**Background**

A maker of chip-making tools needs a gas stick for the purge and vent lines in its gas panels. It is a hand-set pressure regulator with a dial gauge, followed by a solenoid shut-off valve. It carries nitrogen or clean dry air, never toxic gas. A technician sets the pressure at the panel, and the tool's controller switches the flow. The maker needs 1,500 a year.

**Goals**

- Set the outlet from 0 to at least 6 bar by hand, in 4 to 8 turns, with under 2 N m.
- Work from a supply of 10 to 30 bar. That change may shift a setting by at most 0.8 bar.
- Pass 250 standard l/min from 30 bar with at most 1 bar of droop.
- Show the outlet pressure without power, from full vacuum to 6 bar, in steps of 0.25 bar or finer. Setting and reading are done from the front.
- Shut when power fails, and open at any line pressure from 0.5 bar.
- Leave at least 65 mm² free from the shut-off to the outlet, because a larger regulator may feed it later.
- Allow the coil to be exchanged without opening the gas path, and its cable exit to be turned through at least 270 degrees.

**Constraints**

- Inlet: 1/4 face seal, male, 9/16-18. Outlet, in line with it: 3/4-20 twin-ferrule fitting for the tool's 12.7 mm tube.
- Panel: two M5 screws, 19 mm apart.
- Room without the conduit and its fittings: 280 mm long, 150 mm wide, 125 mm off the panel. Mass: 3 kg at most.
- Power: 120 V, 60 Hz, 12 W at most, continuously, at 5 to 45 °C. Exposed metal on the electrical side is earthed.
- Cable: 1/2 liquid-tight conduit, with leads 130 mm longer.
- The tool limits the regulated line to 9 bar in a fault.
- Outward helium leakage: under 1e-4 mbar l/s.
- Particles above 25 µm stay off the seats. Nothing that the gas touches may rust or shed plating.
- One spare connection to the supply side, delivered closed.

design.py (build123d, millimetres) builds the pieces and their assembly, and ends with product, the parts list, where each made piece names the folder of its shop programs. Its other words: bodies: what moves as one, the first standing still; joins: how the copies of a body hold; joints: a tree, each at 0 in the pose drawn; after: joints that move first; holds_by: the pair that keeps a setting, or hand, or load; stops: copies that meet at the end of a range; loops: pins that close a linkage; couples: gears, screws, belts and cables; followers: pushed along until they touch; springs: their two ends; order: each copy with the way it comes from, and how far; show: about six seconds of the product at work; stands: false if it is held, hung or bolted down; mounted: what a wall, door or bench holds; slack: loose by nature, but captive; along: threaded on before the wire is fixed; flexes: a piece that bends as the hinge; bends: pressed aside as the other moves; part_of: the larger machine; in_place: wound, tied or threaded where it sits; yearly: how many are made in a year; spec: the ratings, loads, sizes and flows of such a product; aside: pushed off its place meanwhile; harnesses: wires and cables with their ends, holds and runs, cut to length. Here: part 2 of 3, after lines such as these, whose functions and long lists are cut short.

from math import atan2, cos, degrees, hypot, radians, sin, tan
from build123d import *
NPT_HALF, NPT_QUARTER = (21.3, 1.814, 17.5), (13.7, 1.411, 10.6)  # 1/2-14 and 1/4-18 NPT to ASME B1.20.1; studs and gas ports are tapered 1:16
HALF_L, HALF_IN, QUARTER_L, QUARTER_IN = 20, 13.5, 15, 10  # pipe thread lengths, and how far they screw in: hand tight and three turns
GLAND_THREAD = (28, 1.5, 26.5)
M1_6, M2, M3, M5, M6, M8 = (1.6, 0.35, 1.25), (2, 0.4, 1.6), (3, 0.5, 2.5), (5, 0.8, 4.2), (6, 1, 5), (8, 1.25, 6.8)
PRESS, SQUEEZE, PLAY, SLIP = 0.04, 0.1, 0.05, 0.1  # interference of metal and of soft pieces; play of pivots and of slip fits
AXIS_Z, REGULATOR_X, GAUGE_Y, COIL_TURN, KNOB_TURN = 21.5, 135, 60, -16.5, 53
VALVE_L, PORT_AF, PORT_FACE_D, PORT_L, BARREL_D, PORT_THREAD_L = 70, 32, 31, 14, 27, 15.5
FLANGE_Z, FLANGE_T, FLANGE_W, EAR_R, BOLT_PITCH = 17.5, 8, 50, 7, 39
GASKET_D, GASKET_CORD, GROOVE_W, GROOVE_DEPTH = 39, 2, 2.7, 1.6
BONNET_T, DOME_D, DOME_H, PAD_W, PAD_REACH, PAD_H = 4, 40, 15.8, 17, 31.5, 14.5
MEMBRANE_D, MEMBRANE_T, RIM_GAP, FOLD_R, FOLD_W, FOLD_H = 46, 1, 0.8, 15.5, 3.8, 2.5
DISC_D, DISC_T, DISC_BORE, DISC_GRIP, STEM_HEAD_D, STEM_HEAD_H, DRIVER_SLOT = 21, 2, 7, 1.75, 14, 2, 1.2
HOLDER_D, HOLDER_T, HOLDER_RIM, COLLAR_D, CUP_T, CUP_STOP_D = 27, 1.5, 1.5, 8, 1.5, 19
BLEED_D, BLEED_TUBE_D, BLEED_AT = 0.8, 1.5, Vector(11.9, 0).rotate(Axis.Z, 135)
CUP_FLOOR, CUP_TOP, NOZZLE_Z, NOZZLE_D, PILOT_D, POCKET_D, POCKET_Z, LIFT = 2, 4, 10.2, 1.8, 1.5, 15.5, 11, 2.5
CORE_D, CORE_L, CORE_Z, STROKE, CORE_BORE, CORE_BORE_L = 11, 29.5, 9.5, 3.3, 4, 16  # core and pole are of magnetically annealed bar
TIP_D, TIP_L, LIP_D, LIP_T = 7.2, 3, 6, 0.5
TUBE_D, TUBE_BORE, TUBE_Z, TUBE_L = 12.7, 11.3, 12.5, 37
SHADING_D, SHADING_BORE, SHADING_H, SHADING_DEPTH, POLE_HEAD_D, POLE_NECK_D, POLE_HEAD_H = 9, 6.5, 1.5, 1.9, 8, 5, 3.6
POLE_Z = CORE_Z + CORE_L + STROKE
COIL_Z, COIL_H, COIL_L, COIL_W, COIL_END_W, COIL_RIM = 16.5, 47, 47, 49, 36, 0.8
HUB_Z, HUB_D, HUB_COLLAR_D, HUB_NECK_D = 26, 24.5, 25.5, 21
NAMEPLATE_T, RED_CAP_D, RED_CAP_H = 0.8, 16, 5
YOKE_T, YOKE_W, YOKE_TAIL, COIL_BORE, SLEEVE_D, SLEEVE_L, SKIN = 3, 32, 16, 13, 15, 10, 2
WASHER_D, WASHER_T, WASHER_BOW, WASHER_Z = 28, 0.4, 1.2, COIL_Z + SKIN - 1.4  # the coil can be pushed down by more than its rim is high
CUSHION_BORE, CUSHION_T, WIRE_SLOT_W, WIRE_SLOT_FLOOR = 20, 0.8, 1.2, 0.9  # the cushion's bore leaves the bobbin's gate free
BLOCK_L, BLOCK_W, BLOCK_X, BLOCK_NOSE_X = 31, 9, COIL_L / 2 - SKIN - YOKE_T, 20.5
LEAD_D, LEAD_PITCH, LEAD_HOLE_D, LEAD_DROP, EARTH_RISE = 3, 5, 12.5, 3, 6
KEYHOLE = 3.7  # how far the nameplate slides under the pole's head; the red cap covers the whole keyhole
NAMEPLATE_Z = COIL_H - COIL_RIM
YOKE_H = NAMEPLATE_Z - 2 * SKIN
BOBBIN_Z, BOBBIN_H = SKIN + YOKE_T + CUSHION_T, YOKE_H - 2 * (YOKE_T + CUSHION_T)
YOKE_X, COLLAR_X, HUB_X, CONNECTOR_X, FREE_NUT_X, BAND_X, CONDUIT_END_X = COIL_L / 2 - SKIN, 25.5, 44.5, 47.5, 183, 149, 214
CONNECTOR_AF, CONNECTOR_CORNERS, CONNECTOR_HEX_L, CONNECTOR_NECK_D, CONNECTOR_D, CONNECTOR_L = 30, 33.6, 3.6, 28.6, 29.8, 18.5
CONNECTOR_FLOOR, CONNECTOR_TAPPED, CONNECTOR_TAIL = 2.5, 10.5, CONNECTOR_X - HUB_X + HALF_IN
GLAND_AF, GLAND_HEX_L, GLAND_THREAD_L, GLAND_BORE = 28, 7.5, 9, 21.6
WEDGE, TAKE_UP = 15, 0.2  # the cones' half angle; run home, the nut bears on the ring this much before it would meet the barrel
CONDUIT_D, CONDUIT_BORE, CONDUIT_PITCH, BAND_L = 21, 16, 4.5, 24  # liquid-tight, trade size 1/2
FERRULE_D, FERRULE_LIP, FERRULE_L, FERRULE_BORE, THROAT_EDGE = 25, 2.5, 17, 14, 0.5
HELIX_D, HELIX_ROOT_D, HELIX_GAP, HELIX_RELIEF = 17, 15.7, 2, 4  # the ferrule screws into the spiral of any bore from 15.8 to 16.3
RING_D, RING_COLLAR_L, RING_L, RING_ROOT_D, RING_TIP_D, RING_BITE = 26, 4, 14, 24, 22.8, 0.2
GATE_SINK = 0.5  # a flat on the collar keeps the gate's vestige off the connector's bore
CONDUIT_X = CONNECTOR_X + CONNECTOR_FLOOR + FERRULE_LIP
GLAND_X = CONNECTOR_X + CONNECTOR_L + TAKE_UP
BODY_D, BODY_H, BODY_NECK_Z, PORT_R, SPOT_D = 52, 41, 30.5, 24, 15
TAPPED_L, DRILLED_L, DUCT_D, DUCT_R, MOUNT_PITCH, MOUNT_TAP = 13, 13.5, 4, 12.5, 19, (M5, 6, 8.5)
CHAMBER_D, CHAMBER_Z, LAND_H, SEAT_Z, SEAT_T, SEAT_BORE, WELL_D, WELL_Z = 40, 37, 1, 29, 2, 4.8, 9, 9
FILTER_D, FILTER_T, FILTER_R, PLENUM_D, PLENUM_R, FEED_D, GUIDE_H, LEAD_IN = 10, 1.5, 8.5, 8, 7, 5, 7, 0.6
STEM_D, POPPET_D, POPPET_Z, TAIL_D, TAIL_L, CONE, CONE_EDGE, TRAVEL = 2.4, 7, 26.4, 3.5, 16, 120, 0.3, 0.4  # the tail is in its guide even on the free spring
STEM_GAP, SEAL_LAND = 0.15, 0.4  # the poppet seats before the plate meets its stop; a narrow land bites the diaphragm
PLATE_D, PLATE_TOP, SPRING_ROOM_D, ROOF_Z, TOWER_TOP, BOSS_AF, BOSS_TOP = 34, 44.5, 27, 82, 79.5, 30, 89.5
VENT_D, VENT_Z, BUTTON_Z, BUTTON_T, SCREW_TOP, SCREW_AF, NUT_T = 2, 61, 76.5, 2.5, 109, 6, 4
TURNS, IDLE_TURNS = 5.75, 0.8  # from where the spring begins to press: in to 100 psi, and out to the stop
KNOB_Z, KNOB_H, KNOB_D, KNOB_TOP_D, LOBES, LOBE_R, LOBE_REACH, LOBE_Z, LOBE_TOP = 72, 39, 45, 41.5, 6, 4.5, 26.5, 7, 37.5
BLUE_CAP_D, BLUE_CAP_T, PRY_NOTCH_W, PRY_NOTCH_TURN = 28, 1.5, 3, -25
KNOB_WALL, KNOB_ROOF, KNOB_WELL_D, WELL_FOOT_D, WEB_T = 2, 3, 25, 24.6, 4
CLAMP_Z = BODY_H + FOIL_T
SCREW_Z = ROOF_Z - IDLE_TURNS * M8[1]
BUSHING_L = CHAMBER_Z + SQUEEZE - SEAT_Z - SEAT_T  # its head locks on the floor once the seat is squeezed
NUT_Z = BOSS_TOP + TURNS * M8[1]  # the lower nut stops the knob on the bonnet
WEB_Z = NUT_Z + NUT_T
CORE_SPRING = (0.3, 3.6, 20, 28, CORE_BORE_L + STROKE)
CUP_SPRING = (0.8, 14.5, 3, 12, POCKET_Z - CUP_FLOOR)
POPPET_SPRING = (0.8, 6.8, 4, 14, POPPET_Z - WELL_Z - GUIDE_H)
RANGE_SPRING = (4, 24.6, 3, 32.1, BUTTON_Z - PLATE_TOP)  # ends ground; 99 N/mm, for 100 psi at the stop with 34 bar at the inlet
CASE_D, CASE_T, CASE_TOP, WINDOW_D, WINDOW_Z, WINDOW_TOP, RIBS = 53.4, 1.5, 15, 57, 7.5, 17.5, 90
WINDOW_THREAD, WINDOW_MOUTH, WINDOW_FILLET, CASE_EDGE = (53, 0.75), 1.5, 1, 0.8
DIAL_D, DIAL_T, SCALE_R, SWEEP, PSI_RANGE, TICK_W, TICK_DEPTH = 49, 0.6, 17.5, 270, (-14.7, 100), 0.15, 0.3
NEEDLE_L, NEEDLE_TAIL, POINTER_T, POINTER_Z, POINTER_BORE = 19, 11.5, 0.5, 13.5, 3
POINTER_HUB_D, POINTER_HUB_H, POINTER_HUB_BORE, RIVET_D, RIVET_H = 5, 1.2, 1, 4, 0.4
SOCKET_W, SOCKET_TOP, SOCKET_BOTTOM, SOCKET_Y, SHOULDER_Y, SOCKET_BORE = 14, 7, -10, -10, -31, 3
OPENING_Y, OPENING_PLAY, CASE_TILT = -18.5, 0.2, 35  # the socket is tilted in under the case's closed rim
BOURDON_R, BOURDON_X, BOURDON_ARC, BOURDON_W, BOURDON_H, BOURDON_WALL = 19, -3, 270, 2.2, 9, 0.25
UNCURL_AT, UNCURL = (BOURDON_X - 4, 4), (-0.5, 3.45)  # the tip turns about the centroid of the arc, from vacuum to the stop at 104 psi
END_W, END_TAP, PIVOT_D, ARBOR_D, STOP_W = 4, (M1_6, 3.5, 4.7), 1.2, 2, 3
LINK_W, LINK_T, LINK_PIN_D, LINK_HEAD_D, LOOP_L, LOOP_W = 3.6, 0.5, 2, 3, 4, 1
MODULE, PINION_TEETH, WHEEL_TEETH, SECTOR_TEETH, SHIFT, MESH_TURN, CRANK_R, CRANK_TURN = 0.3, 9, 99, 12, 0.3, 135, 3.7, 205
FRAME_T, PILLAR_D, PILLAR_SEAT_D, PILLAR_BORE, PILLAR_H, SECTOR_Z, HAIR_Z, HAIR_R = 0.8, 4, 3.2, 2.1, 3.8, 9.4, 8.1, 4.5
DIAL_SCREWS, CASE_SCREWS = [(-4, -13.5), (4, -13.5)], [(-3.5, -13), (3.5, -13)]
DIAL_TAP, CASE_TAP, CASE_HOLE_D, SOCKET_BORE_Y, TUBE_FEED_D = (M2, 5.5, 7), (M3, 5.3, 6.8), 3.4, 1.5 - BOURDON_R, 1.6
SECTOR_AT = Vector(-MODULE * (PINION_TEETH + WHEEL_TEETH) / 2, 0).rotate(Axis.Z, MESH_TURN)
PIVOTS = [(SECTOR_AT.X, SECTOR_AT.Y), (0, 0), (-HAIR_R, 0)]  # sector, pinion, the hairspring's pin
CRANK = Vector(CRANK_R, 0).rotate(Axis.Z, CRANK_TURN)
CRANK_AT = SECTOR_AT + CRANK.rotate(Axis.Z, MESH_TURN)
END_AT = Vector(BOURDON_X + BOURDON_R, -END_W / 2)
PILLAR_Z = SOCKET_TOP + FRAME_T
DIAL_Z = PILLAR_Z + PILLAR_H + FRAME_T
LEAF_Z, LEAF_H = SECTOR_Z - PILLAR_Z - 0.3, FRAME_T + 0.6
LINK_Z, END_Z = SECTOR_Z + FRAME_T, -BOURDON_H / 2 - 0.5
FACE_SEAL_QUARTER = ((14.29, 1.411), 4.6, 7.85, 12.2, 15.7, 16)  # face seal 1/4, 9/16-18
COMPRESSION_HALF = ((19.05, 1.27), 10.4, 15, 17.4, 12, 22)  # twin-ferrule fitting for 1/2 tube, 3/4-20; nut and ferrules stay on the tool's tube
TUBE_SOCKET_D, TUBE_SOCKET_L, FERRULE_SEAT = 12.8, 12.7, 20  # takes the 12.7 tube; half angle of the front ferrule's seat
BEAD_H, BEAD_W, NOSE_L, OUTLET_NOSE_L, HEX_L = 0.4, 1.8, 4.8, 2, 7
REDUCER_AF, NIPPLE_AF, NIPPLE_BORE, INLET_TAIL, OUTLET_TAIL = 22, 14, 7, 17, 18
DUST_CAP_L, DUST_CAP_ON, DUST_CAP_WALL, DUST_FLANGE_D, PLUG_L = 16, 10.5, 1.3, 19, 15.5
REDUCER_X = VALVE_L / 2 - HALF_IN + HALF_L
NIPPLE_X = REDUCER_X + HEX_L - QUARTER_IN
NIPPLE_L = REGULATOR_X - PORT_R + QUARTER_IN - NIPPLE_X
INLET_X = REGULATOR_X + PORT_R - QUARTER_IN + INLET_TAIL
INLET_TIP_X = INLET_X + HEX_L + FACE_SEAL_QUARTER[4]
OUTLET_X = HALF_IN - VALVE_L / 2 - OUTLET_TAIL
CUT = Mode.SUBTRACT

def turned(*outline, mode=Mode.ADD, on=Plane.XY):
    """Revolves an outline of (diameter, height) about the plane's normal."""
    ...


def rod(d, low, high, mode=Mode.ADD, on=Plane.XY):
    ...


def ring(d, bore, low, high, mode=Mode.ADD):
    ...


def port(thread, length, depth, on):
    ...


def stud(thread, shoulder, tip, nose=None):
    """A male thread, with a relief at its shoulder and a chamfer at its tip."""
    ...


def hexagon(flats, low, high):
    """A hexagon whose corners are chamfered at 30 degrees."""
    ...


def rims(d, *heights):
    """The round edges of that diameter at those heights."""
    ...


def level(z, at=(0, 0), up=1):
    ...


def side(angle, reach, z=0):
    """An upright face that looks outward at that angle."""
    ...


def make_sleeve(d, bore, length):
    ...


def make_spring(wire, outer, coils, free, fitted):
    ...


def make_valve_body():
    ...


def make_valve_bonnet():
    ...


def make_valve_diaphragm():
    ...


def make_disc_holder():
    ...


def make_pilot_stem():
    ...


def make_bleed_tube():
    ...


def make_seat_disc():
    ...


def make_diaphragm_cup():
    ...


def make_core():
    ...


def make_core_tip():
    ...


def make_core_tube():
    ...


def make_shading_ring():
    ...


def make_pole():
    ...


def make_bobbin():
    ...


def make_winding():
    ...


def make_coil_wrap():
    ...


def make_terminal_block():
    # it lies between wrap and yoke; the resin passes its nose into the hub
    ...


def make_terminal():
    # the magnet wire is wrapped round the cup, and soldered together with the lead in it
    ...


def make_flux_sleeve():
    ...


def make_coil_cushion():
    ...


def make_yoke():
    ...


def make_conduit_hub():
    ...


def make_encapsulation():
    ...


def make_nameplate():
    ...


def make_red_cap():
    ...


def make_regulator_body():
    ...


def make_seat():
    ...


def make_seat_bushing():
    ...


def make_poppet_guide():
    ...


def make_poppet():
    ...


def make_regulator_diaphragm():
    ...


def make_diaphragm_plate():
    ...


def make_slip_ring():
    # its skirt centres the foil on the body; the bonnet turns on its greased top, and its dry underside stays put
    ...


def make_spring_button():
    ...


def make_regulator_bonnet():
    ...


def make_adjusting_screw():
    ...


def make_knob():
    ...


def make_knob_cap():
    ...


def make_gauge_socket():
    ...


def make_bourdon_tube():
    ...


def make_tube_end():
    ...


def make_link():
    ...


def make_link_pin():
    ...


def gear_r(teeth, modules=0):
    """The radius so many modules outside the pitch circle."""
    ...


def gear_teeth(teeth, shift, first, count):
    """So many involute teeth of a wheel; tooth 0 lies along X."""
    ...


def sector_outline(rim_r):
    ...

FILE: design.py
def make_sector():
    with BuildPart() as p:
        with BuildSketch():
            add(sector_outline(gear_r(WHEEL_TEETH, -SHIFT - 1.25)))
            add(gear_teeth(WHEEL_TEETH, -SHIFT, 3 - SECTOR_TEETH, SECTOR_TEETH))
        extrude(amount=FRAME_T)
        Hole(ARBOR_D / 2)
        with Locations(CRANK):
            Hole(PIVOT_D / 2)
    return p.part


def make_sector_arbor():
    with BuildPart() as p:
        rod(PIVOT_D - PLAY, -FRAME_T, PILLAR_H + FRAME_T - 0.1)
        rod(ARBOR_D + PRESS, SLIP, PILLAR_H - SLIP)
        rod(ARBOR_D + 1, SLIP, SECTOR_Z - PILLAR_Z)
    return p.part


def make_pinion():
    seat, top = POINTER_Z - RIVET_H - PILLAR_Z, POINTER_Z + POINTER_HUB_H - PILLAR_Z
    with BuildPart() as p:
        turned((0, -FRAME_T), (PIVOT_D - PLAY, -FRAME_T), (PIVOT_D - PLAY, DIAL_Z - PILLAR_Z),
               (POINTER_HUB_BORE + PRESS / 2, seat), (POINTER_HUB_BORE, top), (0, top))  # the pointer is set to zero and driven onto this taper
        rod(ARBOR_D, SLIP, PILLAR_H - SLIP)
        with BuildSketch(level(LEAF_Z)):
            Circle(gear_r(PINION_TEETH, SHIFT - 1.25))
            add(gear_teeth(PINION_TEETH, SHIFT, 0, PINION_TEETH))
        extrude(amount=LEAF_H)
    return p.part


def make_movement_plate():
    with BuildPart() as p:
        with BuildSketch():
            Polygon(*DIAL_SCREWS, *PIVOTS, align=None)
            offset(amount=2.5)
            with Locations(Pos(UNCURL_AT) * Rot(0, 0, UNCURL[1]) * Pos(-Vector(UNCURL_AT))):  # the overload stop, bent to suit the tube when the span is set
                SlotCenterPoint((END_AT.X / 2, STOP_W / 2), (END_AT.X, STOP_W / 2), STOP_W)
        extrude(amount=FRAME_T)
        with Locations(*DIAL_SCREWS):
            Hole(PILLAR_SEAT_D / 2)
        with Locations(*PIVOTS):
            Hole(PIVOT_D / 2)
    return p.part


def make_pillar():
    with BuildPart() as p:
        ring(PILLAR_D, PILLAR_BORE, 0, PILLAR_H)
        ring(PILLAR_SEAT_D + PRESS / 2, PILLAR_BORE, SLIP - FRAME_T, PILLAR_H + FRAME_T - SLIP)
    return p.part


def make_hairspring():
    with BuildPart() as p:
        with BuildSketch():
            for k in range(7):
                with BuildSketch(mode=Mode.PRIVATE) as half_turn:
                    Circle(HAIR_R - k / 2 + 0.04)
                    Circle(HAIR_R - k / 2 - 0.04, mode=CUT)
                    split(bisect_by=Plane.XZ)
                with Locations((k % 2 / 2, 0)):
                    add(half_turn.sketch, rotation=180 * k)
            Circle(1.3)
            with Locations((1.4, 0)):
                Rectangle(0.4, 0.4)
        extrude(amount=0.6)
        Hole((ARBOR_D - PRESS) / 2)
        rod(0.6, 0, 0.6, on=level(0, (-HAIR_R, 0)))
        rod(PIVOT_D + PRESS, SOCKET_TOP - HAIR_Z, 0, on=level(0, (-HAIR_R, 0)))
    return p.part


def dial_angle(psi):
    return 90 + SWEEP / 2 - SWEEP * (psi - PSI_RANGE[0]) / (PSI_RANGE[1] - PSI_RANGE[0])


def dial_ticks():
    """Angle, inner and outer radius of each tick: psi and inHg inside the scale's band, bar outside."""
    psi = [(dial_angle(v), SCALE_R - (2.5 if v % 10 == 0 else 1.3), SCALE_R) for v in range(0, 101, 2)]
    inhg = [(dial_angle(-v * 0.49), SCALE_R - (2.5 if v == 30 else 1.3), SCALE_R) for v in range(5, 31, 5)]
    bar = [(dial_angle(v * 2.9), SCALE_R + 1, SCALE_R + (3.5 if v % 5 == 0 else 2.3)) for v in range(-5, 35)]
    return psi + inhg + bar


def make_dial():
    with BuildPart() as p:
        ring(DIAL_D, POINTER_HUB_D, 0, DIAL_T)
        with Locations(*DIAL_SCREWS):
            Hole(M2[0] / 2 + 0.15)
        with BuildSketch(level(DIAL_T)):
            for r in (SCALE_R, SCALE_R + 1):
                SlotArc(Edge.make_circle(r, start_angle=90 - SWEEP / 2, end_angle=90 + SWEEP / 2), TICK_W)
            for angle, inner, outer in dial_ticks():
                with PolarLocations((inner + outer) / 2, 1, angle):
                    Rectangle(outer - inner, TICK_W)
        extrude(amount=-TICK_DEPTH, mode=CUT)
    return p.part


def make_pointer():
    with BuildPart() as p:
        with BuildSketch():
            Polygon((-NEEDLE_TAIL, -1.5), (NEEDLE_L, -0.25), (NEEDLE_L, 0.25), (-NEEDLE_TAIL, 1.5), align=None)
            Circle(POINTER_HUB_D / 2)
        extrude(amount=POINTER_T)
        Hole(POINTER_BORE / 2)
    return p.part


def make_pointer_hub():
    with BuildPart() as p:
        rod(RIVET_D, -RIVET_H, 0)  # riveted over under the pointer
        rod(POINTER_BORE - PLAY, 0, POINTER_T)
        rod(POINTER_HUB_D, POINTER_T, POINTER_HUB_H)
        Hole(POINTER_HUB_BORE / 2)
    return p.part


def case_cup(top=CASE_TOP):
    with BuildPart() as p:
        rod(CASE_D, SOCKET_BOTTOM - CASE_T, top)
        fillet(rims(CASE_D, SOCKET_BOTTOM - CASE_T), 3 * CASE_T)
        offset(amount=-CASE_T, openings=faces().sort_by(Axis.Z)[-1])
    return p.part


def make_gauge_case():
    with BuildPart() as p:
        add(case_cup())
        ring(CASE_D + 1, WINDOW_THREAD[0], WINDOW_Z, CASE_TOP, CUT)
        chamfer(rims(WINDOW_THREAD[0], CASE_TOP), CASE_EDGE)
        with Locations((0, OPENING_Y, SOCKET_TOP + OPENING_PLAY)):
            Box(SOCKET_W + 2 * OPENING_PLAY, CASE_D, CASE_D, align=(Align.CENTER, Align.MAX, Align.MAX), mode=CUT)
        with Locations(*CASE_SCREWS):
            Hole(CASE_HOLE_D / 2)
    return p.part


def make_window():
    with BuildPart() as p:
        turned((0, WINDOW_Z), (WINDOW_D, WINDOW_Z), (WINDOW_D - 0.4, WINDOW_TOP), (CASE_D - 2, WINDOW_TOP), (CASE_D - 3, WINDOW_TOP - 0.5), (0, WINDOW_TOP - 0.5))
        fillet(rims(WINDOW_D - 0.4, WINDOW_TOP), 1.5)
        rod(WINDOW_THREAD[0], WINDOW_Z, CASE_TOP, CUT)
        fillet(rims(WINDOW_THREAD[0], CASE_TOP), WINDOW_FILLET)
        rod(CASE_D, WINDOW_Z, WINDOW_Z + WINDOW_MOUTH, CUT)
        with Locations((0, 0, WINDOW_Z)), PolarLocations(WINDOW_D / 2 - 0.25, RIBS):
            Cone(0.65, 0.55, 6, rotation=(0, 0, 180), align=(Align.CENTER, Align.CENTER, Align.MIN))
    return p.part


# ---------------------------------------------------------------- Gas fittings
def make_inlet_adapter():
    thread, bore, bead, nose, reach, flats = FACE_SEAL_QUARTER
    face = HEX_L + reach - BEAD_H
    with BuildPart() as p:
        stud(NPT_QUARTER, 0, -INLET_TAIL)
        hexagon(flats, 0, HEX_L)
        stud(thread, HEX_L, HEX_L + reach - NOSE_L, nose)
        rod(nose, HEX_L, face)
        with BuildSketch(Plane.XZ):
            with BuildLine():
                crown = ThreePointArc(((bead - BEAD_W) / 2, face), (bead / 2, face + BEAD_H), ((bead + BEAD_W) / 2, face))
                Line(crown @ 1, crown @ 0)
            make_face()
        revolve(axis=Axis.Z)
        Hole(bore / 2)
    return p.part


def make_outlet_adapter():
    thread, bore, mouth, nose, reach, flats = COMPRESSION_HALF
    tip = HEX_L + reach
    with BuildPart() as p:
        stud(NPT_HALF, 0, -OUTLET_TAIL)
        hexagon(flats, 0, HEX_L)
        stud(thread, HEX_L, tip - OUTLET_NOSE_L, nose)
        rod(nose, tip - OUTLET_NOSE_L, tip)
        chamfer(rims(nose, tip), 0.3)
        turned((0, 0), (mouth, 0), (0, -mouth / 2 / tan(radians(FERRULE_SEAT))), mode=CUT, on=level(tip))
        rod(TUBE_SOCKET_D, tip - TUBE_SOCKET_L, tip, CUT)
        Hole(bore / 2)
    return p.part


def make_reducer():
    with BuildPart() as p:
        stud(NPT_HALF, 0, -HALF_L)
        hexagon(REDUCER_AF, 0, HEX_L)
        port(NPT_QUARTER, TAPPED_L, HEX_L + HALF_L, level(HEX_L))
    return p.part


def make_nipple():
    with BuildPart() as p:
        stud(NPT_QUARTER, QUARTER_L, 0)
        hexagon(NIPPLE_AF, QUARTER_L, NIPPLE_L - QUARTER_L)
        stud(NPT_QUARTER, NIPPLE_L - QUARTER_L, NIPPLE_L)
        Hole(NIPPLE_BORE / 2)
    return p.part


def make_dust_cap():
    bore, floor = FACE_SEAL_QUARTER[0][0], DUST_CAP_L - DUST_CAP_WALL  # it screws onto the 9/16-18 thread
    outside = bore + 2 * DUST_CAP_WALL
    with BuildPart() as p:
        turned((0, floor), (bore, floor), (bore, 0), (outside - 0.25, 0), (outside, floor), (DUST_FLANGE_D, floor), (DUST_FLANGE_D, DUST_CAP_L), (0, DUST_CAP_L))
        fillet(rims(bore, floor) + rims(outside, floor), 0.3)
    return p.part


# ---------------------------------------------------------------- Conduit
def make_connector():
    tapped = CONNECTOR_L - CONNECTOR_TAPPED
    with BuildPart() as p:
        rod(CONNECTOR_CORNERS, 0, CONNECTOR_HEX_L)
        chamfer(rims(CONNECTOR_CORNERS, 0, CONNECTOR_HEX_L), 0.4)
        with BuildSketch():
            RegularPolygon(CONNECTOR_AF / 2, 6, major_radius=False)
        extrude(amount=CONNECTOR_HEX_L, mode=Mode.INTERSECT)
        turned((0, CONNECTOR_HEX_L), (CONNECTOR_NECK_D, CONNECTOR_HEX_L), (CONNECTOR_D, tapped), (CONNECTOR_D, CONNECTOR_L), (0, CONNECTOR_L))
        chamfer(rims(CONNECTOR_D, CONNECTOR_L), 0.3)
        stud(NPT_HALF, 0, -CONNECTOR_TAIL)
        rod(GLAND_THREAD[2], CONNECTOR_FLOOR, CONNECTOR_L, CUT)
        rod(GLAND_THREAD[0], tapped, CONNECTOR_L, CUT)
        Hole(FERRULE_BORE / 2)
        chamfer(rims(FERRULE_BORE, -CONNECTOR_TAIL), THROAT_EDGE)
    return p.part


def wedge(d):
    """Where the sealing ring's cone has that diameter, from the conduit's end."""
    return RING_L - (d - RING_TIP_D) / 2 / tan(radians(WEDGE))


def make_gland_nut():
    mouth = RING_ROOT_D + SLIP
    with BuildPart() as p:
        stud(GLAND_THREAD, 0, -GLAND_THREAD_L)
        hexagon(GLAND_AF, 0, GLAND_HEX_L)
        turned((0, 0), (mouth, 0), (mouth, wedge(mouth)), (0, wedge(0)), mode=CUT, on=level(CONDUIT_X - GLAND_X))  # closes the ring by 0.54 for each 1 of travel
        Hole(GLAND_BORE / 2)
        chamfer(rims(GLAND_BORE, GLAND_HEX_L), THROAT_EDGE)
    return p.part


def helical_groove(floor_d, mouth_d, floor_w, start):
    """Cuts five turns at the conduit's pitch, with flanks at 30 degrees."""
    mouth_w = floor_w + abs(mouth_d - floor_d) * tan(radians(30))
    with BuildPart(mode=Mode.PRIVATE) as turn:
        with BuildLine():
            Helix(CONDUIT_PITCH, CONDUIT_PITCH, floor_d / 2)
        with BuildSketch(Plane.XZ):
            Polygon((floor_d / 2, -floor_w / 2), (mouth_d / 2, -mouth_w / 2), (mouth_d / 2, mouth_w / 2), (floor_d / 2, floor_w / 2), align=None)
        sweep(is_frenet=True)
    for k in range(5):
        add(start * Pos(0, 0, k * CONDUIT_PITCH) * turn.part, mode=CUT)


def ferrule_blank():
    with BuildPart() as p:
        turned((FERRULE_BORE, FERRULE_L), (HELIX_ROOT_D - 0.1, FERRULE_L), (HELIX_D, FERRULE_L - 1.5), (HELIX_D, HELIX_RELIEF),
               (HELIX_ROOT_D - 0.1, HELIX_RELIEF), (HELIX_ROOT_D - 0.1, 0), (FERRULE_D, 0), (FERRULE_D, -FERRULE_LIP), (FERRULE_D - 3, -FERRULE_LIP), (FERRULE_BORE, -0.5))
        chamfer(rims(FERRULE_D, -FERRULE_LIP), 0.6)
        chamfer(rims(FERRULE_BORE, FERRULE_L), THROAT_EDGE)
    return p.part


def make_ferrule():
    with BuildPart() as p:
        add(ferrule_blank())
        helical_groove(HELIX_ROOT_D, HELIX_D + 0.4, HELIX_GAP, Pos(0, 0, HELIX_RELIEF / 2))
    return p.part


def make_sealing_ring():
    with BuildPart() as p:
        turned((CONDUIT_D + 0.6, 0), (RING_D, 0), (RING_D - 0.2, RING_COLLAR_L), (RING_ROOT_D, RING_COLLAR_L), (RING_ROOT_D - 0.4, wedge(RING_ROOT_D - 0.4)),
               (RING_TIP_D, RING_L), (CONDUIT_D - 2 * RING_BITE, RING_L), (CONDUIT_D + 0.3, RING_L - 2))  # its lip bites the jacket
        split(bisect_by=side(0, RING_D / 2 - GATE_SINK).rotated((0, -1, 0)), keep=Keep.BOTTOM)
    return p.part


def make_conduit():
    with BuildPart() as p:
        with BuildSketch(Plane.XZ):
            with Locations((CONDUIT_BORE / 2, 0)):
                Rectangle((CONDUIT_D - CONDUIT_BORE) / 2, CONDUIT_END_X - CONDUIT_X, align=Align.MIN)
            with Locations((CONDUIT_D / 2 + 1.7, RING_L + CONDUIT_PITCH)), GridLocations(0, CONDUIT_PITCH, 1, 27, align=Align.MIN):
                Circle(2, mode=CUT)
        revolve(axis=Axis.Z)
        for end in (Pos(), Pos(0, 0, CONDUIT_END_X - CONDUIT_X) * Rot(0, 180, 0)):  # the spiral's inner groove, as far as the ferrules reach
            helical_groove(HELIX_D + 0.1, HELIX_ROOT_D, CONDUIT_PITCH - HELIX_GAP - 0.7, end * Pos(0, 0, HELIX_RELIEF / 2 - 1.5 * CONDUIT_PITCH))
    return p.part


# ---------------------------------------------------------------- Standard parts
def make_bonnet_screw():
    with BuildPart() as p:
        hexagon(10, 0, 4)
        turned((0, 4), (8, 4), (7, 3.3), (0, 3.3), mode=CUT)
        rod(M6[0], -12, 0)
    return p.part


def make_lock_washer():
    with BuildPart() as p:
        ring(11, 6.4, 0, 0.7)
        with PolarLocations(5.5, 12):
            Box(2.4, 1.2, 2, mode=CUT)
    return p.part


def make_spring_washer():
    # it stands on the bonnet, and its raised edges press the yoke
    with BuildPart() as p:
        with BuildSketch(Plane.XZ):
            with BuildLine():
                arcs = [ThreePointArc((-WASHER_D / 2 - 0.1, z + WASHER_BOW), (0, z), (WASHER_D / 2 + 0.1, z + WASHER_BOW)) for z in (0, WASHER_T)]
                for end in (0, 1):
                    Line(arcs[0] @ end, arcs[1] @ end)
            make_face()
        extrude(amount=WASHER_D, both=True)
        ring(WASHER_D, COIL_BORE, -1, 2, Mode.INTERSECT)
    return p.part


def make_nut(thread, flats, height):
    with BuildPart() as p:
        hexagon(flats, 0, height)
        Hole(thread[0] / 2)
    return p.part


def make_cup_nut():
    with BuildPart() as p:
        hexagon(8, 0, 4.7)
        turned((0, 4), (7.5, 4), (7.5, 4.8), (6.4, 6.2), (0, 6.2))
        Hole(M5[0] / 2)
    return p.part


def make_pan_screw(thread, length, head_d, head_h):
    with BuildPart() as p:
        rod(head_d, 0, head_h)
        fillet(rims(head_d, head_h), head_h / 2)
        with Locations((0, 0, head_h)), PolarLocations(0, 2, angular_range=180):
            Box(head_d / 2, head_d / 8, head_h, mode=CUT)
        rod(thread[0], -length, 0)
    return p.part


def make_link_screw():
    with BuildPart() as p:
        add(Pos(0, 0, LINK_T + SLIP) * make_pan_screw(M1_6, 3, LINK_HEAD_D, 1))
        rod(LINK_PIN_D, 0, LINK_T + SLIP)
    return p.part


def make_port_plug():
    with BuildPart() as p:
        rod(NPT_QUARTER[0], 0, PLUG_L)
        chamfer(rims(NPT_QUARTER[0], 0, PLUG_L), 1)
        with BuildSketch(level(PLUG_L)):
            RegularPolygon(6.35 / 2, 6, major_radius=False)
        extrude(amount=-6, mode=CUT)
    return p.part


def make_thread_tape(thread, length):
    return make_sleeve(thread[0] + 0.4, thread[0], length)  # every gas pipe thread is taped; this is the tape that stands out of a port


def make_body_gasket():
    with BuildPart() as p:
        Torus((GASKET_D + GASKET_CORD) / 2, GASKET_CORD / 2)
    return p.part


# ---------------------------------------------------------------- Where the groups stand
def flange(z):
    return Pos(0, 0, AXIS_Z + FLANGE_Z + z)


def coil(z):
    return flange(COIL_Z + z) * Rot(0, 0, COIL_TURN)


def conduit(x, way=1, turn=0):
    return coil(HUB_Z) * Pos(x, 0, 0) * Rot(0, 90 * way, 0) * Rot(0, 0, turn)


def terminals(x, y=0):
    return coil(HUB_Z - LEAD_DROP) * Pos(x, y, 0) * Rot(0, 90, 0)


def line(x, way=1, turn=0):
    return Pos(x, 0, AXIS_Z) * Rot(0, 90 * way, 0) * Rot(0, 0, turn)


def regulator(z):
    return Pos(REGULATOR_X, 0, z)


def gauge(z, at=(0, 0)):
    return Pos(REGULATOR_X, GAUGE_Y, AXIS_Z + z) * Pos(at)


def xyz(place):
    return [round(v, 3) for v in place.position]


def lead(x, y=0, z=0):
    return xyz(coil(HUB_Z) * Pos(x, y, z))


if __name__ == "__main__":
    bolts = GridLocations(BOLT_PITCH, BOLT_PITCH, 2, 2).locations
    link_turn = degrees(atan2(END_AT.Y - CRANK_AT.Y, END_AT.X - CRANK_AT.X))
    bonnet_screw, lock_washer, knob_nut = make_bonnet_screw(), make_lock_washer(), make_nut(M8, 13, NUT_T)
    plate, pillar = make_movement_plate(), make_pillar()
    dial_screw, case_screw = make_pan_screw(M2, 10, 4, 1.6), make_pan_screw(M3, 6, 5.6, 2.4)
    gland_nut, ferrule, sealing_ring = make_gland_nut(), make_ferrule(), make_sealing_ring()
    wide_tape, narrow_tape = make_thread_tape(NPT_HALF, 3.5), make_thread_tape(NPT_QUARTER, 2.5)
    cushion, flux_sleeve, terminal = make_coil_cushion(), make_flux_sleeve(), make_terminal()
    assembly = Compound(children=[
        Pos(0, 0, AXIS_Z) * make_valve_body(),  # Valve body-1
        flange(GASKET_CORD / 2 - GROOVE_DEPTH) * make_body_gasket(),  # Body gasket-1
        flange(0) * make_valve_diaphragm(),  # Valve diaphragm-1
        flange(0) * make_disc_holder(),  # Disc holder-1
        flange(0) * make_pilot_stem(),  # Pilot stem-1
        flange(-HOLDER_T - HOLDER_RIM) * Pos(BLEED_AT) * make_bleed_tube(),  # Bleed tube-1
        flange(-HOLDER_T - DISC_T) * make_seat_disc(),  # Seat disc-1
        flange(RIM_GAP) * make_diaphragm_cup(),  # Diaphragm cup-1
        flange(CUP_FLOOR) * make_cup_nut(),  # Cup nut-1
        flange(CUP_FLOOR) * make_spring(*CUP_SPRING),  # Diaphragm spring-1
        flange(0) * make_valve_bonnet(),  # Valve bonnet-1
        *[flange(BONNET_T) * at * lock_washer for at in bolts],  # Lock washer
        *[flange(BONNET_T + 0.7) * at * Rot(0, 0, 20) * bonnet_screw for at in bolts],  # Bonnet screw
        flange(CORE_Z) * make_core(),  # Core-1
        flange(CORE_Z + LIP_T) * make_core_tip(),  # Core tip-1
        flange(CORE_Z + CORE_L - CORE_BORE_L) * make_spring(*CORE_SPRING),  # Core spring-1
        flange(TUBE_Z) * make_core_tube(),  # Core tube-1
        flange(POLE_Z) * make_pole(),  # Pole-1
        flange(POLE_Z + SHADING_DEPTH - SHADING_H) * make_shading_ring(),  # Shading ring-1
        flange(WASHER_Z) * make_spring_washer(),  # Spring washer-1
        coil(SKIN) * make_yoke(),  # Yoke-1
        conduit(YOKE_X) * make_conduit_hub(),  # Conduit hub-1
        coil(BOBBIN_Z) * make_bobbin(),  # Bobbin-1
        coil(BOBBIN_Z) * make_winding(),  # Winding-1
        coil(BOBBIN_Z) * make_coil_wrap(),  # Coil wrap-1
        terminals(0) * make_terminal_block(),  # Terminal block-1
        *[terminals(BLOCK_NOSE_X, way * LEAD_PITCH / 2) * terminal for way in (-1, 1)],  # Terminal
        *[coil(z) * cushion for z in (BOBBIN_Z - CUSHION_T, BOBBIN_Z + BOBBIN_H)],  # Coil cushion
        *[at * flux_sleeve for at in (coil(SKIN), coil(SKIN + YOKE_H) * Rot(180, 0, 0))],  # Flux sleeve
        coil(0) * make_encapsulation(),  # Encapsulation-1
        coil(NAMEPLATE_Z) * make_nameplate(),  # Nameplate-1
        coil(NAMEPLATE_Z + NAMEPLATE_T) * make_red_cap(),  # Red cap-1
        regulator(0) * make_regulator_body(),  # Regulator body-1
        line(REGULATOR_X + FILTER_R) * make_sleeve(FILTER_D, 0, FILTER_T),  # Filter-1
        regulator(WELL_Z) * make_poppet_guide(),  # Poppet guide-1
        regulator(WELL_Z + GUIDE_H) * make_spring(*POPPET_SPRING),  # Poppet spring-1
        regulator(POPPET_Z) * make_poppet(),  # Poppet-1
        regulator(SEAT_Z) * make_seat(),  # Seat-1
        regulator(CHAMBER_Z - BUSHING_L) * Rot(0, 0, 90) * make_seat_bushing(),  # Seat bushing-1
        regulator(BODY_H) * make_regulator_diaphragm(),  # Regulator diaphragm-1
        regulator(CLAMP_Z) * make_slip_ring(),  # Slip ring-1
        regulator(CLAMP_Z) * make_diaphragm_plate(),  # Diaphragm plate-1
        regulator(PLATE_TOP) * make_spring(*RANGE_SPRING),  # Range spring-1
        regulator(BUTTON_Z) * make_spring_button(),  # Spring button-1
        regulator(0) * make_regulator_bonnet(),  # Regulator bonnet-1
        regulator(SCREW_Z) * Rot(0, 0, KNOB_TURN) * make_adjusting_screw(),  # Adjusting screw-1
        *[regulator(z) * knob_nut for z in (NUT_Z, WEB_Z + WEB_T)],  # Knob nut
        regulator(KNOB_Z) * Rot(0, 0, KNOB_TURN) * make_knob(),  # Knob-1
        regulator(KNOB_Z + KNOB_H - BLUE_CAP_T) * Rot(0, 0, KNOB_TURN + PRY_NOTCH_TURN) * make_knob_cap(),  # Knob cap-1
        regulator(0) * side(270, PORT_R - QUARTER_IN, AXIS_Z).location * make_port_plug(),  # Port plug-1
        gauge(0) * make_gauge_socket(),  # Gauge socket-1
        gauge(0, (BOURDON_X, 0)) * make_bourdon_tube(),  # Bourdon tube-1
        gauge(END_Z, END_AT) * make_tube_end(),  # Tube end-1
        gauge(LINK_Z + PLAY, CRANK_AT) * Rot(0, 0, link_turn) * make_link(),  # Link-1
        gauge(LINK_Z, CRANK_AT) * make_link_pin(),  # Link pin-1
        gauge(LINK_Z, END_AT) * make_link_screw(),  # Link screw-1
        gauge(SECTOR_Z, SECTOR_AT) * Rot(0, 0, MESH_TURN) * make_sector(),  # Sector-1
        gauge(PILLAR_Z, SECTOR_AT) * make_sector_arbor(),  # Sector arbor-1
        gauge(PILLAR_Z) * Rot(0, 0, MESH_TURN) * make_pinion(),  # Pinion-1
        gauge(HAIR_Z) * make_hairspring(),  # Hairspring-1
        *[gauge(z) * plate for z in (SOCKET_TOP, PILLAR_Z + PILLAR_H)],  # Movement plate
        *[gauge(PILLAR_Z, at) * pillar for at in DIAL_SCREWS],  # Pillar
        gauge(DIAL_Z) * make_dial(),  # Dial-1
        *[gauge(DIAL_Z + DIAL_T, at) * dial_screw for at in DIAL_SCREWS],  # Dial screw
        gauge(POINTER_Z) * Rot(0, 0, dial_angle(0)) * make_pointer(),  # Pointer-1
        gauge(POINTER_Z) * make_pointer_hub(),  # Pointer hub-1
        gauge(0) * make_gauge_case(),  # Gauge case-1
        *[gauge(SOCKET_BOTTOM - CASE_T, at) * Rot(180, 0, 0) * case_screw for at in CASE_SCREWS],  # Case screw
        gauge(0) * make_window(),  # Window-1
        line(OUTLET_X, -1, 15) * make_outlet_adapter(),  # Outlet adapter-1
        line(REDUCER_X, 1, 10) * make_reducer(),  # Reducer-1
        line(NIPPLE_X, 1, 20) * make_nipple(),  # Nipple-1
        line(INLET_X, 1, 10) * make_inlet_adapter(),  # Inlet adapter-1
        line(INLET_TIP_X - DUST_CAP_ON) * make_dust_cap(),  # Dust cap-1
        *[line(way * VALVE_L / 2, way) * wide_tape for way in (1, -1)],  # Wide thread tape
        *[line(x, way) * narrow_tape for x, way in ((REDUCER_X + HEX_L, 1), (REGULATOR_X - PORT_R, -1), (REGULATOR_X + PORT_R, 1))],  # Narrow thread tape
        *[regulator(0) * side(angle, PORT_R, AXIS_Z).location * narrow_tape for angle in (90, 270)],  # Narrow thread tape
        conduit(CONNECTOR_X, 1, 50) * make_connector(),  # Connector-1
        conduit(CONDUIT_X) * make_conduit(),  # Conduit-1
        conduit(BAND_X) * make_sleeve(CONDUIT_D + 0.4, CONDUIT_D, BAND_L),  # Marker band-1
        conduit(GLAND_X, 1, 30) * gland_nut,  # Gland nut-1
        conduit(FREE_NUT_X, -1, 0) * gland_nut,  # Gland nut-2
        *[at * ferrule for at in (conduit(CONDUIT_X), conduit(CONDUIT_END_X, -1))],  # Ferrule
        *[at * sealing_ring for at in (conduit(CONDUIT_X), conduit(CONDUIT_END_X, -1, 180))],  # Sealing ring
    ])

STAINLESS, BRIGHT = "stainless steel 316L", "stainless steel"

MADE = {  # material and finish: pieces
    ("stainless steel 316", "#6b6762 steel"): ["Valve body", "Valve bonnet"],
    (STAINLESS, BRIGHT): ["Disc holder", "Pilot stem", "Bleed tube", "Diaphragm cup", "Core tube", "Regulator body", "Poppet", "Seat bushing", "Gauge socket",
                          "Bourdon tube", "Tube end", "Outlet adapter", "Reducer", "Nipple", "Inlet adapter"],
    ("stainless steel 304", BRIGHT): ["Diaphragm spring", "Core spring", "Poppet spring", "Gauge case", "Nameplate", "Slip ring"],
    ("nickel alloy 625", BRIGHT): ["Regulator diaphragm"],
    ("stainless steel 303", BRIGHT): ["Adjusting screw", "Diaphragm plate"],
    ("stainless steel 430", BRIGHT): ["Core", "Pole"],
    ("spring steel", "steel"): ["Range spring"],
    ("mild steel S235", "zinc steel"): ["Yoke", "Conduit hub"],
    ("free-cutting steel 11SMnPb30", "zinc steel"): ["Connector", "Gland nut", "Ferrule", "Flux sleeve"],
    ("brass C360", "nickel"): ["Regulator bonnet"],
    ("brass C260", "nickel"): ["Pointer hub"],
    ("phosphor bronze", "bronze"): ["Link"],
    ("brass C360", "tin"): ["Terminal"],
    ("brass C360", "brass"): ["Spring button", "Sector arbor", "Pinion", "Pillar", "Link pin"],
    ("brass C260", "brass"): ["Sector", "Movement plate"],
    ("copper", "copper"): ["Shading ring"],
    ("copper winding", "copper"): ["Winding"],
    ("aluminium 5052-H32", "white paint"): ["Dial"],
    ("aluminium 5052-H32", "black paint"): ["Pointer"],
    ("rubber NBR", "black rubber"): ["Valve diaphragm", "Seat disc", "Core tip"],
    ("PCTFE", "white plastic"): ["Seat", "Poppet guide"],
    ("silicone", "white plastic"): ["Coil cushion"],
    ("PA6-GF30 V0", "black plastic"): ["Bobbin", "Terminal block"],
    ("PA6", "#a3b98c plastic"): ["Sealing ring"],
    ("cast epoxy", "#5c9078 plastic"): ["Encapsulation"],
    ("silicone", "#d8283c plastic"): ["Red cap"],  # it sits on the hot pole
    ("bakelite", "black plastic"): ["Knob"],
    ("ABS", "#1088d0 plastic"): ["Knob cap"],
    ("PC", "clear"): ["Window"],
}
pieces = {name: {"folder": name.lower().replace(" ", "_"), "material": material, "finish": finish}
          for (material, finish), names in MADE.items() for name in names}
pieces["Regulator diaphragm"]["flexible"] = pieces["Bourdon tube"]["flexible"] = pieces["Pointer hub"]["set"] = pieces["Pole"]["set"] = True
pieces |= {
    "Body gasket": {"bought": "ORING 39x2", "material": "rubber NBR"},
    "Bonnet screw": {"bought": "ISO4017 M6x12", "finish": "zinc steel"},
    "Lock washer": {"bought": "toothed lock washer DIN 6797 A6.4", "material": "spring steel", "finish": "zinc steel"},
    "Cup nut": {"bought": "ISO7040 M5", "material": "stainless steel 316", "finish": BRIGHT},
    "Spring washer": {"bought": "curved spring washer 13 x 28 x 0.4, free height 2.5, 36 N at 1.4", "material": "stainless spring steel 301", "finish": BRIGHT, "flexible": True},
    "Knob nut": {"bought": "ISO4035 M8"},
    "Dial screw": {"bought": "ISO7045 M2x10", "finish": BRIGHT},
    "Case screw": {"bought": "ISO7045 M3x6", "finish": BRIGHT},
    "Link screw": {"bought": "shoulder screw M1.6, shoulder 2 x 0.6", "material": "stainless steel 303", "finish": BRIGHT,
                   "threads": [{"male": True, "d": M1_6[0], "pitch": M1_6[1], "from": [0, 0, 0], "to": [0, 0, LINK_T + SLIP - 3]}]},
    "Coil wrap": {"bought": "self-adhesive polyester coil tape, four layers", "material": "polyester film", "finish": "yellow plastic", "flexible": True},
    "Filter": {"bought": "porous sintered 316L filter disc 10 x 1.5, 20 micron", "material": "sintered stainless steel", "finish": BRIGHT},
    "Port plug": {"bought": "hexagon socket pipe plug 1/4 NPT", "material": "stainless steel 316", "finish": BRIGHT,
                  "threads": [{"male": True, "d": NPT_QUARTER[0], "pitch": NPT_QUARTER[1], "from": [0, 0, 0], "to": [0, 0, PLUG_L]}]},
    "Dust cap": {"bought": "threaded protective cap 9/16-18", "material": "LDPE", "finish": "#d8283c plastic",
                 "threads": [{"male": False, "d": FACE_SEAL_QUARTER[0][0], "pitch": FACE_SEAL_QUARTER[0][1], "from": [0, 0, 0], "to": [0, 0, DUST_CAP_L - DUST_CAP_WALL]}]},
    "Hairspring": {"bought": "gauge hairspring with collet and pin", "material": "phosphor bronze", "finish": "bronze", "flexible": True},
    "Wide thread tape": {"bought": "PTFE thread seal tape, on 1/2 NPT", "material": "PTFE", "finish": "white plastic"},
    "Narrow thread tape": {"bought": "PTFE thread seal tape, on 1/4 NPT", "material": "PTFE", "finish": "white plastic"},
    "Conduit": {"bought": "liquid-tight flexible steel conduit 1/2, PVC jacket", "material": "PVC", "finish": "#7d7b7e plastic", "grams": 70},  # it bends, and has a steel spiral inside
    "Marker band": {"bought": "wrap-round vinyl marker label", "material": "PVC", "finish": "white plastic", "flexible": True},
}

UP, DOWN, AHEAD, BACK = [0, 0, 1], [0, 0, -1], [1, 0, 0], [-1, 0, 0]
OUTWARD = [cos(radians(COIL_TURN)), sin(radians(COIL_TURN)), 0]  # along the conduit
INWARD = [-v for v in OUTWARD]


def put(*copies, way=UP, travel=60, **more):
    return {"put": list(copies), "from": way, "travel": travel, **more}


def each(piece, count):
    return [f"{piece}-{k + 1}" for k in range(count)]


def wound(*copies):
    return {"put": list(copies), "in_place": "wound"}


def group(name, first, *steps):
    return {"group": name, "steps": [{"put": [first]}, *steps]}


POTTED = ["Encapsulation-1", "Yoke-1", "Conduit hub-1", "Bobbin-1", "Winding-1", "Coil wrap-1", "Terminal block-1",
          *each("Terminal", 2), *each("Coil cushion", 2), *each("Flux sleeve", 2)]
product = {
    "name": "Gas stick with regulator, gauge and solenoid valve", "yearly": 1500, "pieces": pieces,
    "part_of": "gas panel of a chip-making tool", "stands": False, "mounted": ["Regulator body-1"],
    "bodies": {
        "frame": ["Valve body-1"],
        "coil": [*POTTED, "Nameplate-1", "Connector-1", "Conduit-1", "Marker band-1", "Gland nut-1", *each("Ferrule", 2), *each("Sealing ring", 2)],
        "free nut": ["Gland nut-2"],
        "core": ["Core-1", "Core tip-1"],
        "main disc": ["Disc holder-1", "Pilot stem-1", "Bleed tube-1", "Seat disc-1", "Diaphragm cup-1", "Cup nut-1"],
        "knob": ["Adjusting screw-1", "Knob-1", "Knob cap-1", *each("Knob nut", 2)],
        "button": ["Spring button-1"],
        "plate": ["Diaphragm plate-1", "Regulator diaphragm-1"],  # only the diaphragm's middle moves, with the plate that the spring holds on it
        "poppet": ["Poppet-1"],
        "tube end": ["Tube end-1", "Link screw-1"],
        "link": ["Link-1"],
        "sector": ["Sector-1", "Sector arbor-1", "Link pin-1"],
        "pointer": ["Pinion-1", "Pointer hub-1", "Pointer-1"]},
    "joins": [
        ["Core tube-1", "Valve bonnet-1", "weld"], ["Pole-1", "Core tube-1", "weld"],  # laser
        ["Bourdon tube-1", "Gauge socket-1", "weld"], ["Tube end-1", "Bourdon tube-1", "weld"],  # laser
        ["Conduit hub-1", "Yoke-1", "weld"],  # resistance weld
        ["Pole-1", "Shading ring-1", "stake"], ["Core tip-1", "Core-1", "snap"], ["Bleed tube-1", "Disc holder-1", "press"],
        ["Winding-1", "Bobbin-1", "linked"], ["Coil wrap-1", "Winding-1", "glue"], ["Terminal block-1", "Coil wrap-1", "glue"],
        *[["Terminal block-1", copy, "overmould"] for copy in each("Terminal", 2)], *[[copy, "Yoke-1", "press"] for copy in each("Flux sleeve", 2)],
        *[["Encapsulation-1", insert, "overmould"]
          for insert in ("Yoke-1", "Conduit hub-1", "Bobbin-1", "Coil wrap-1", "Terminal block-1", *each("Terminal", 2), *each("Coil cushion", 2))],
        *[[pillar, plate, "press"] for pillar in each("Pillar", 2) for plate in each("Movement plate", 2)], ["Link pin-1", "Sector-1", "press"],
        ["Red cap-1", "Pole-1", "snap"], ["Filter-1", "Regulator body-1", "press"],
        ["Sector-1", "Sector arbor-1", "press"], ["Pointer hub-1", "Pointer-1", "stake"], ["Pointer hub-1", "Pinion-1", "press"],
        ["Knob cap-1", "Knob-1", "snap"],  # prised out at the notch to reach the nut
        ["Marker band-1", "Conduit-1", "glue"],  # self-adhesive
        *[[copy, "Conduit-1", "press"] for copy in each("Sealing ring", 2)],  # pushed on by hand; the nut then wedges the lip into the jacket
        ["Wide thread tape-1", "Reducer-1", "tie"], ["Wide thread tape-2", "Outlet adapter-1", "tie"],  # four wraps, squeezed in the taper thread
        *[[tape, fitting, "tie"] for tape, fitting in zip(each("Narrow thread tape", 5), ("Nipple-1", "Nipple-1", "Inlet adapter-1", "Gauge socket-1", "Port plug-1"))]],
    "joints": [
        {"name": "swivel", "type": "hinge", "on": "frame", "moves": "coil", "at": xyz(coil(HUB_Z)), "axis": UP, "range": [-327, 1],
         "holds_by": ["Spring washer-1", "Yoke-1"]},  # from one side of the knob to the other
        {"name": "free nut", "type": "hinge", "on": "coil", "moves": "free nut", "at": lead(FREE_NUT_X), "axis": OUTWARD,
         "slack": True},  # it turns and slides on the conduit until it is screwed to a box's connector
        {"name": "core", "type": "slide", "on": "frame", "moves": "core", "at": xyz(flange(CORE_Z)), "axis": UP, "range": [0, STROKE]},
        {"name": "valve", "type": "slide", "on": "frame", "moves": "main disc", "at": xyz(flange(0)), "axis": UP, "range": [0, LIFT],
         "after": {"core": STROKE}, "holds_by": "load"},
        {"name": "knob", "type": "screw", "on": "frame", "moves": "knob", "at": xyz(regulator(ROOF_Z)), "axis": DOWN, "pitch": M8[1], "range": [-360 * IDLE_TURNS, 360 * TURNS]},
        {"name": "button", "type": "slide", "on": "frame", "moves": "button", "at": xyz(regulator(BUTTON_Z)), "axis": DOWN, "range": [0, TURNS * M8[1]]},
        {"name": "diaphragm", "type": "slide", "on": "frame", "moves": "plate", "at": xyz(regulator(BODY_H)), "axis": DOWN, "range": [0, TRAVEL],
         "after": {"knob": 540}, "holds_by": "load"},  # it sinks whenever the spring outweighs the outlet pressure, and fully from this setting on
        {"name": "poppet", "type": "slide", "on": "frame", "moves": "poppet", "at": xyz(regulator(POPPET_Z)), "axis": DOWN, "range": [0, TRAVEL - STEM_GAP]},
        {"name": "pressure", "type": "hinge", "on": "frame", "moves": "tube end", "at": xyz(gauge(0, UNCURL_AT)), "axis": UP, "range": UNCURL,
         "flexes": "Bourdon tube-1", "holds_by": "load"},  # there is no pivot: the tube uncurls along its length, and is unstressed at zero
        {"name": "link", "type": "hinge", "on": "tube end", "moves": "link", "at": xyz(gauge(LINK_Z, END_AT)), "axis": UP},
        {"name": "sector", "type": "hinge", "on": "frame", "moves": "sector", "at": xyz(gauge(SECTOR_Z, SECTOR_AT)), "axis": UP},
        {"name": "pointer", "type": "hinge", "on": "frame", "moves": "pointer", "at": xyz(gauge(SECTOR_Z)), "axis": UP}],
    "bends": [*[["Valve diaphragm-1", copy] for copy in ("Disc holder-1", "Seat disc-1", "Diaphragm cup-1", "Bleed tube-1")],
              ["Regulator diaphragm-1", "Regulator body-1"]],  # both are clamped at the rim and flex in the fold; the valve's is clamped in its middle too
    "loops": [{"between": ["link", "sector"], "at": xyz(gauge(LINK_Z, CRANK_AT)), "axis": UP}],
    "couples": [{"follows": "pointer", "drive": "sector", "ratio": -WHEEL_TEETH / PINION_TEETH, "between": ["Pinion-1", "Sector-1"]}],
    "followers": [{"joint": "button", "between": ["Spring button-1", "Adjusting screw-1"], "toward": -1},
                  {"joint": "poppet", "between": ["Poppet-1", "Regulator diaphragm-1"], "toward": -1}],
    "stops": [
        {"joint": "core", "at": 0, "between": ["Core tip-1", "Pilot stem-1"]}, {"joint": "core", "at": STROKE, "between": ["Core-1", "Pole-1"]},
        {"joint": "valve", "at": 0, "between": ["Seat disc-1", "Valve body-1"]}, {"joint": "valve", "at": LIFT, "between": ["Diaphragm cup-1", "Valve bonnet-1"]},
        {"joint": "knob", "at": -360 * IDLE_TURNS, "between": ["Adjusting screw-1", "Regulator bonnet-1"]},
        {"joint": "knob", "at": 360 * TURNS, "between": ["Knob nut-1", "Regulator bonnet-1"]},
        {"joint": "poppet", "at": 0, "between": ["Poppet-1", "Seat-1"]},
        {"joint": "diaphragm", "at": 0, "between": ["Diaphragm plate-1", "Regulator bonnet-1"]},
        {"joint": "diaphragm", "at": TRAVEL, "between": ["Regulator diaphragm-1", "Seat bushing-1"]},
        {"joint": "pressure", "at": UNCURL[1], "between": ["Tube end-1", "Movement plate-1"]}],
    "springs": [
        {"copy": "Core spring-1", "from": ["core", xyz(flange(CORE_Z + CORE_L - CORE_BORE_L))], "to": ["frame", xyz(flange(POLE_Z))]},
        {"copy": "Diaphragm spring-1", "from": ["main disc", xyz(flange(CUP_FLOOR))], "to": ["frame", xyz(flange(POCKET_Z))]},
        {"copy": "Poppet spring-1", "from": ["frame", xyz(regulator(WELL_Z + GUIDE_H))], "to": ["poppet", xyz(regulator(POPPET_Z))]},
        {"copy": "Range spring-1", "from": ["plate", xyz(regulator(PLATE_TOP))], "to": ["button", xyz(regulator(BUTTON_Z))]},
        {"copy": "Bourdon tube-1", "from": ["frame", xyz(gauge(0, (BOURDON_X, -BOURDON_R)))], "to": ["tube end", xyz(gauge(0, (END_AT.X, 0)))]},
        {"copy": "Hairspring-1", "from": ["frame", xyz(gauge(HAIR_Z, (-HAIR_R, 0)))], "to": ["pointer", xyz(gauge(HAIR_Z, (ARBOR_D / 2, 0)))]}],
    "order": [
        {"put": ["Valve body-1"]}, put("Body gasket-1"),
        group("diaphragm", "Disc holder-1", put("Bleed tube-1"), put("Seat disc-1", way=DOWN), put("Pilot stem-1", way=DOWN),
              put("Valve diaphragm-1"), put("Diaphragm cup-1"), put("Cup nut-1")),
        put("@diaphragm"), put("Diaphragm spring-1"),
        group("core", "Core-1", put("Core tip-1", way=DOWN), put("Core spring-1")), put("@core"),
        group("pole", "Pole-1", put("Shading ring-1", way=DOWN), put("Core tube-1", way=DOWN), put("Valve bonnet-1", way=DOWN)),
        put("@pole"), put(*each("Lock washer", 4)), put(*each("Bonnet screw", 4)),
        group("outlet", "Outlet adapter-1", wound("Wide thread tape-2")), put("@outlet", way=BACK),
        group("reducer", "Reducer-1", wound("Wide thread tape-1")), put("@reducer", way=AHEAD),
        group("nipple", "Nipple-1", wound(*each("Narrow thread tape", 2))), put("@nipple", way=AHEAD),
        group("regulator", "Regulator body-1", put("Filter-1", way=AHEAD), put("Poppet guide-1"), put("Poppet spring-1"), put("Poppet-1"), put("Seat-1"),
              put("Seat bushing-1"), put("Regulator diaphragm-1"), put("Slip ring-1"), put("Diaphragm plate-1"), put("Range spring-1"), put("Spring button-1"),
              group("bonnet", "Regulator bonnet-1", put("Adjusting screw-1", way=DOWN, travel=90)), put("@bonnet"),
              put("Knob nut-1"), put("Knob-1"), put("Knob nut-2"), put("Knob cap-1"),
              group("plug", "Port plug-1", wound("Narrow thread tape-5")), put("@plug", way=[0, -1, 0]),
              group("inlet", "Inlet adapter-1", wound("Narrow thread tape-3")), put("@inlet", way=AHEAD)),
        put("@regulator", way=AHEAD),  # like all that is threaded, it turns as it goes on
        group("gauge", "Bourdon tube-1", put("Tube end-1", way=[0, -1, 0]), put("Gauge socket-1", way=AHEAD),
              put("Gauge case-1", way=[0, -1, 0], travel=70, turn={"at": xyz(gauge(SOCKET_TOP, (0, CASE_T + 1 - CASE_D / 2))), "axis": BACK, "angle": CASE_TILT}),
              put(*each("Case screw", 2), way=DOWN),
              group("movement", "Movement plate-1", put(*each("Pillar", 2)),
                    group("pinion", "Pinion-1", put("Hairspring-1", way=DOWN)), put("@pinion"),
                    group("sector", "Sector arbor-1", put("Sector-1"), put("Link-1"), put("Link pin-1")), put("@sector"), put("Movement plate-2")),
              put("@movement"), put("Link screw-1"),  # span and stop are set here, under a cut-away master dial
              put("Dial-1"), put(*each("Dial screw", 2)),
              group("pointer", "Pointer-1", put("Pointer hub-1")), put("@pointer"), put("Window-1"), wound("Narrow thread tape-4")),
        put("@gauge", way=[0, 1, 0]),
        group("coil", "Yoke-1", put("Conduit hub-1", way=OUTWARD),
              group("spool", "Bobbin-1", wound("Winding-1"), wound("Coil wrap-1"),
                    group("terminals", "Terminal block-1", put(*each("Terminal", 2), way=OUTWARD)), put("@terminals", way=OUTWARD),
                    put("Coil cushion-1", way=DOWN), put("Coil cushion-2")),
              put("@spool", way=INWARD), put("Flux sleeve-1", way=DOWN), put("Flux sleeve-2"), {"put": ["Encapsulation-1"], "in_place": "poured"}),
        put("Spring washer-1"), put("@coil"),
        {"put": ["Nameplate-1"], "path": [[KEYHOLE * v for v in OUTWARD], [0, 0, 20]], "aside": {copy: [0, 0, -COIL_RIM - PLAY] for copy in POTTED}}, put("Red cap-1"),
        put("Connector-1", way=OUTWARD, travel=20),
        group("conduit", "Conduit-1", wound("Marker band-1"), put("Gland nut-1", way=INWARD), put("Sealing ring-1", way=INWARD),
              put("Ferrule-1", way=INWARD, travel=20, lead=CONDUIT_PITCH, at=lead(CONDUIT_X)), put("Gland nut-2", way=OUTWARD), put("Sealing ring-2", way=OUTWARD),
              put("Ferrule-2", way=OUTWARD, travel=20, lead=CONDUIT_PITCH, at=lead(CONDUIT_END_X))),
        put("@conduit", way=OUTWARD, travel=25), put("Dust cap-1", way=AHEAD)],
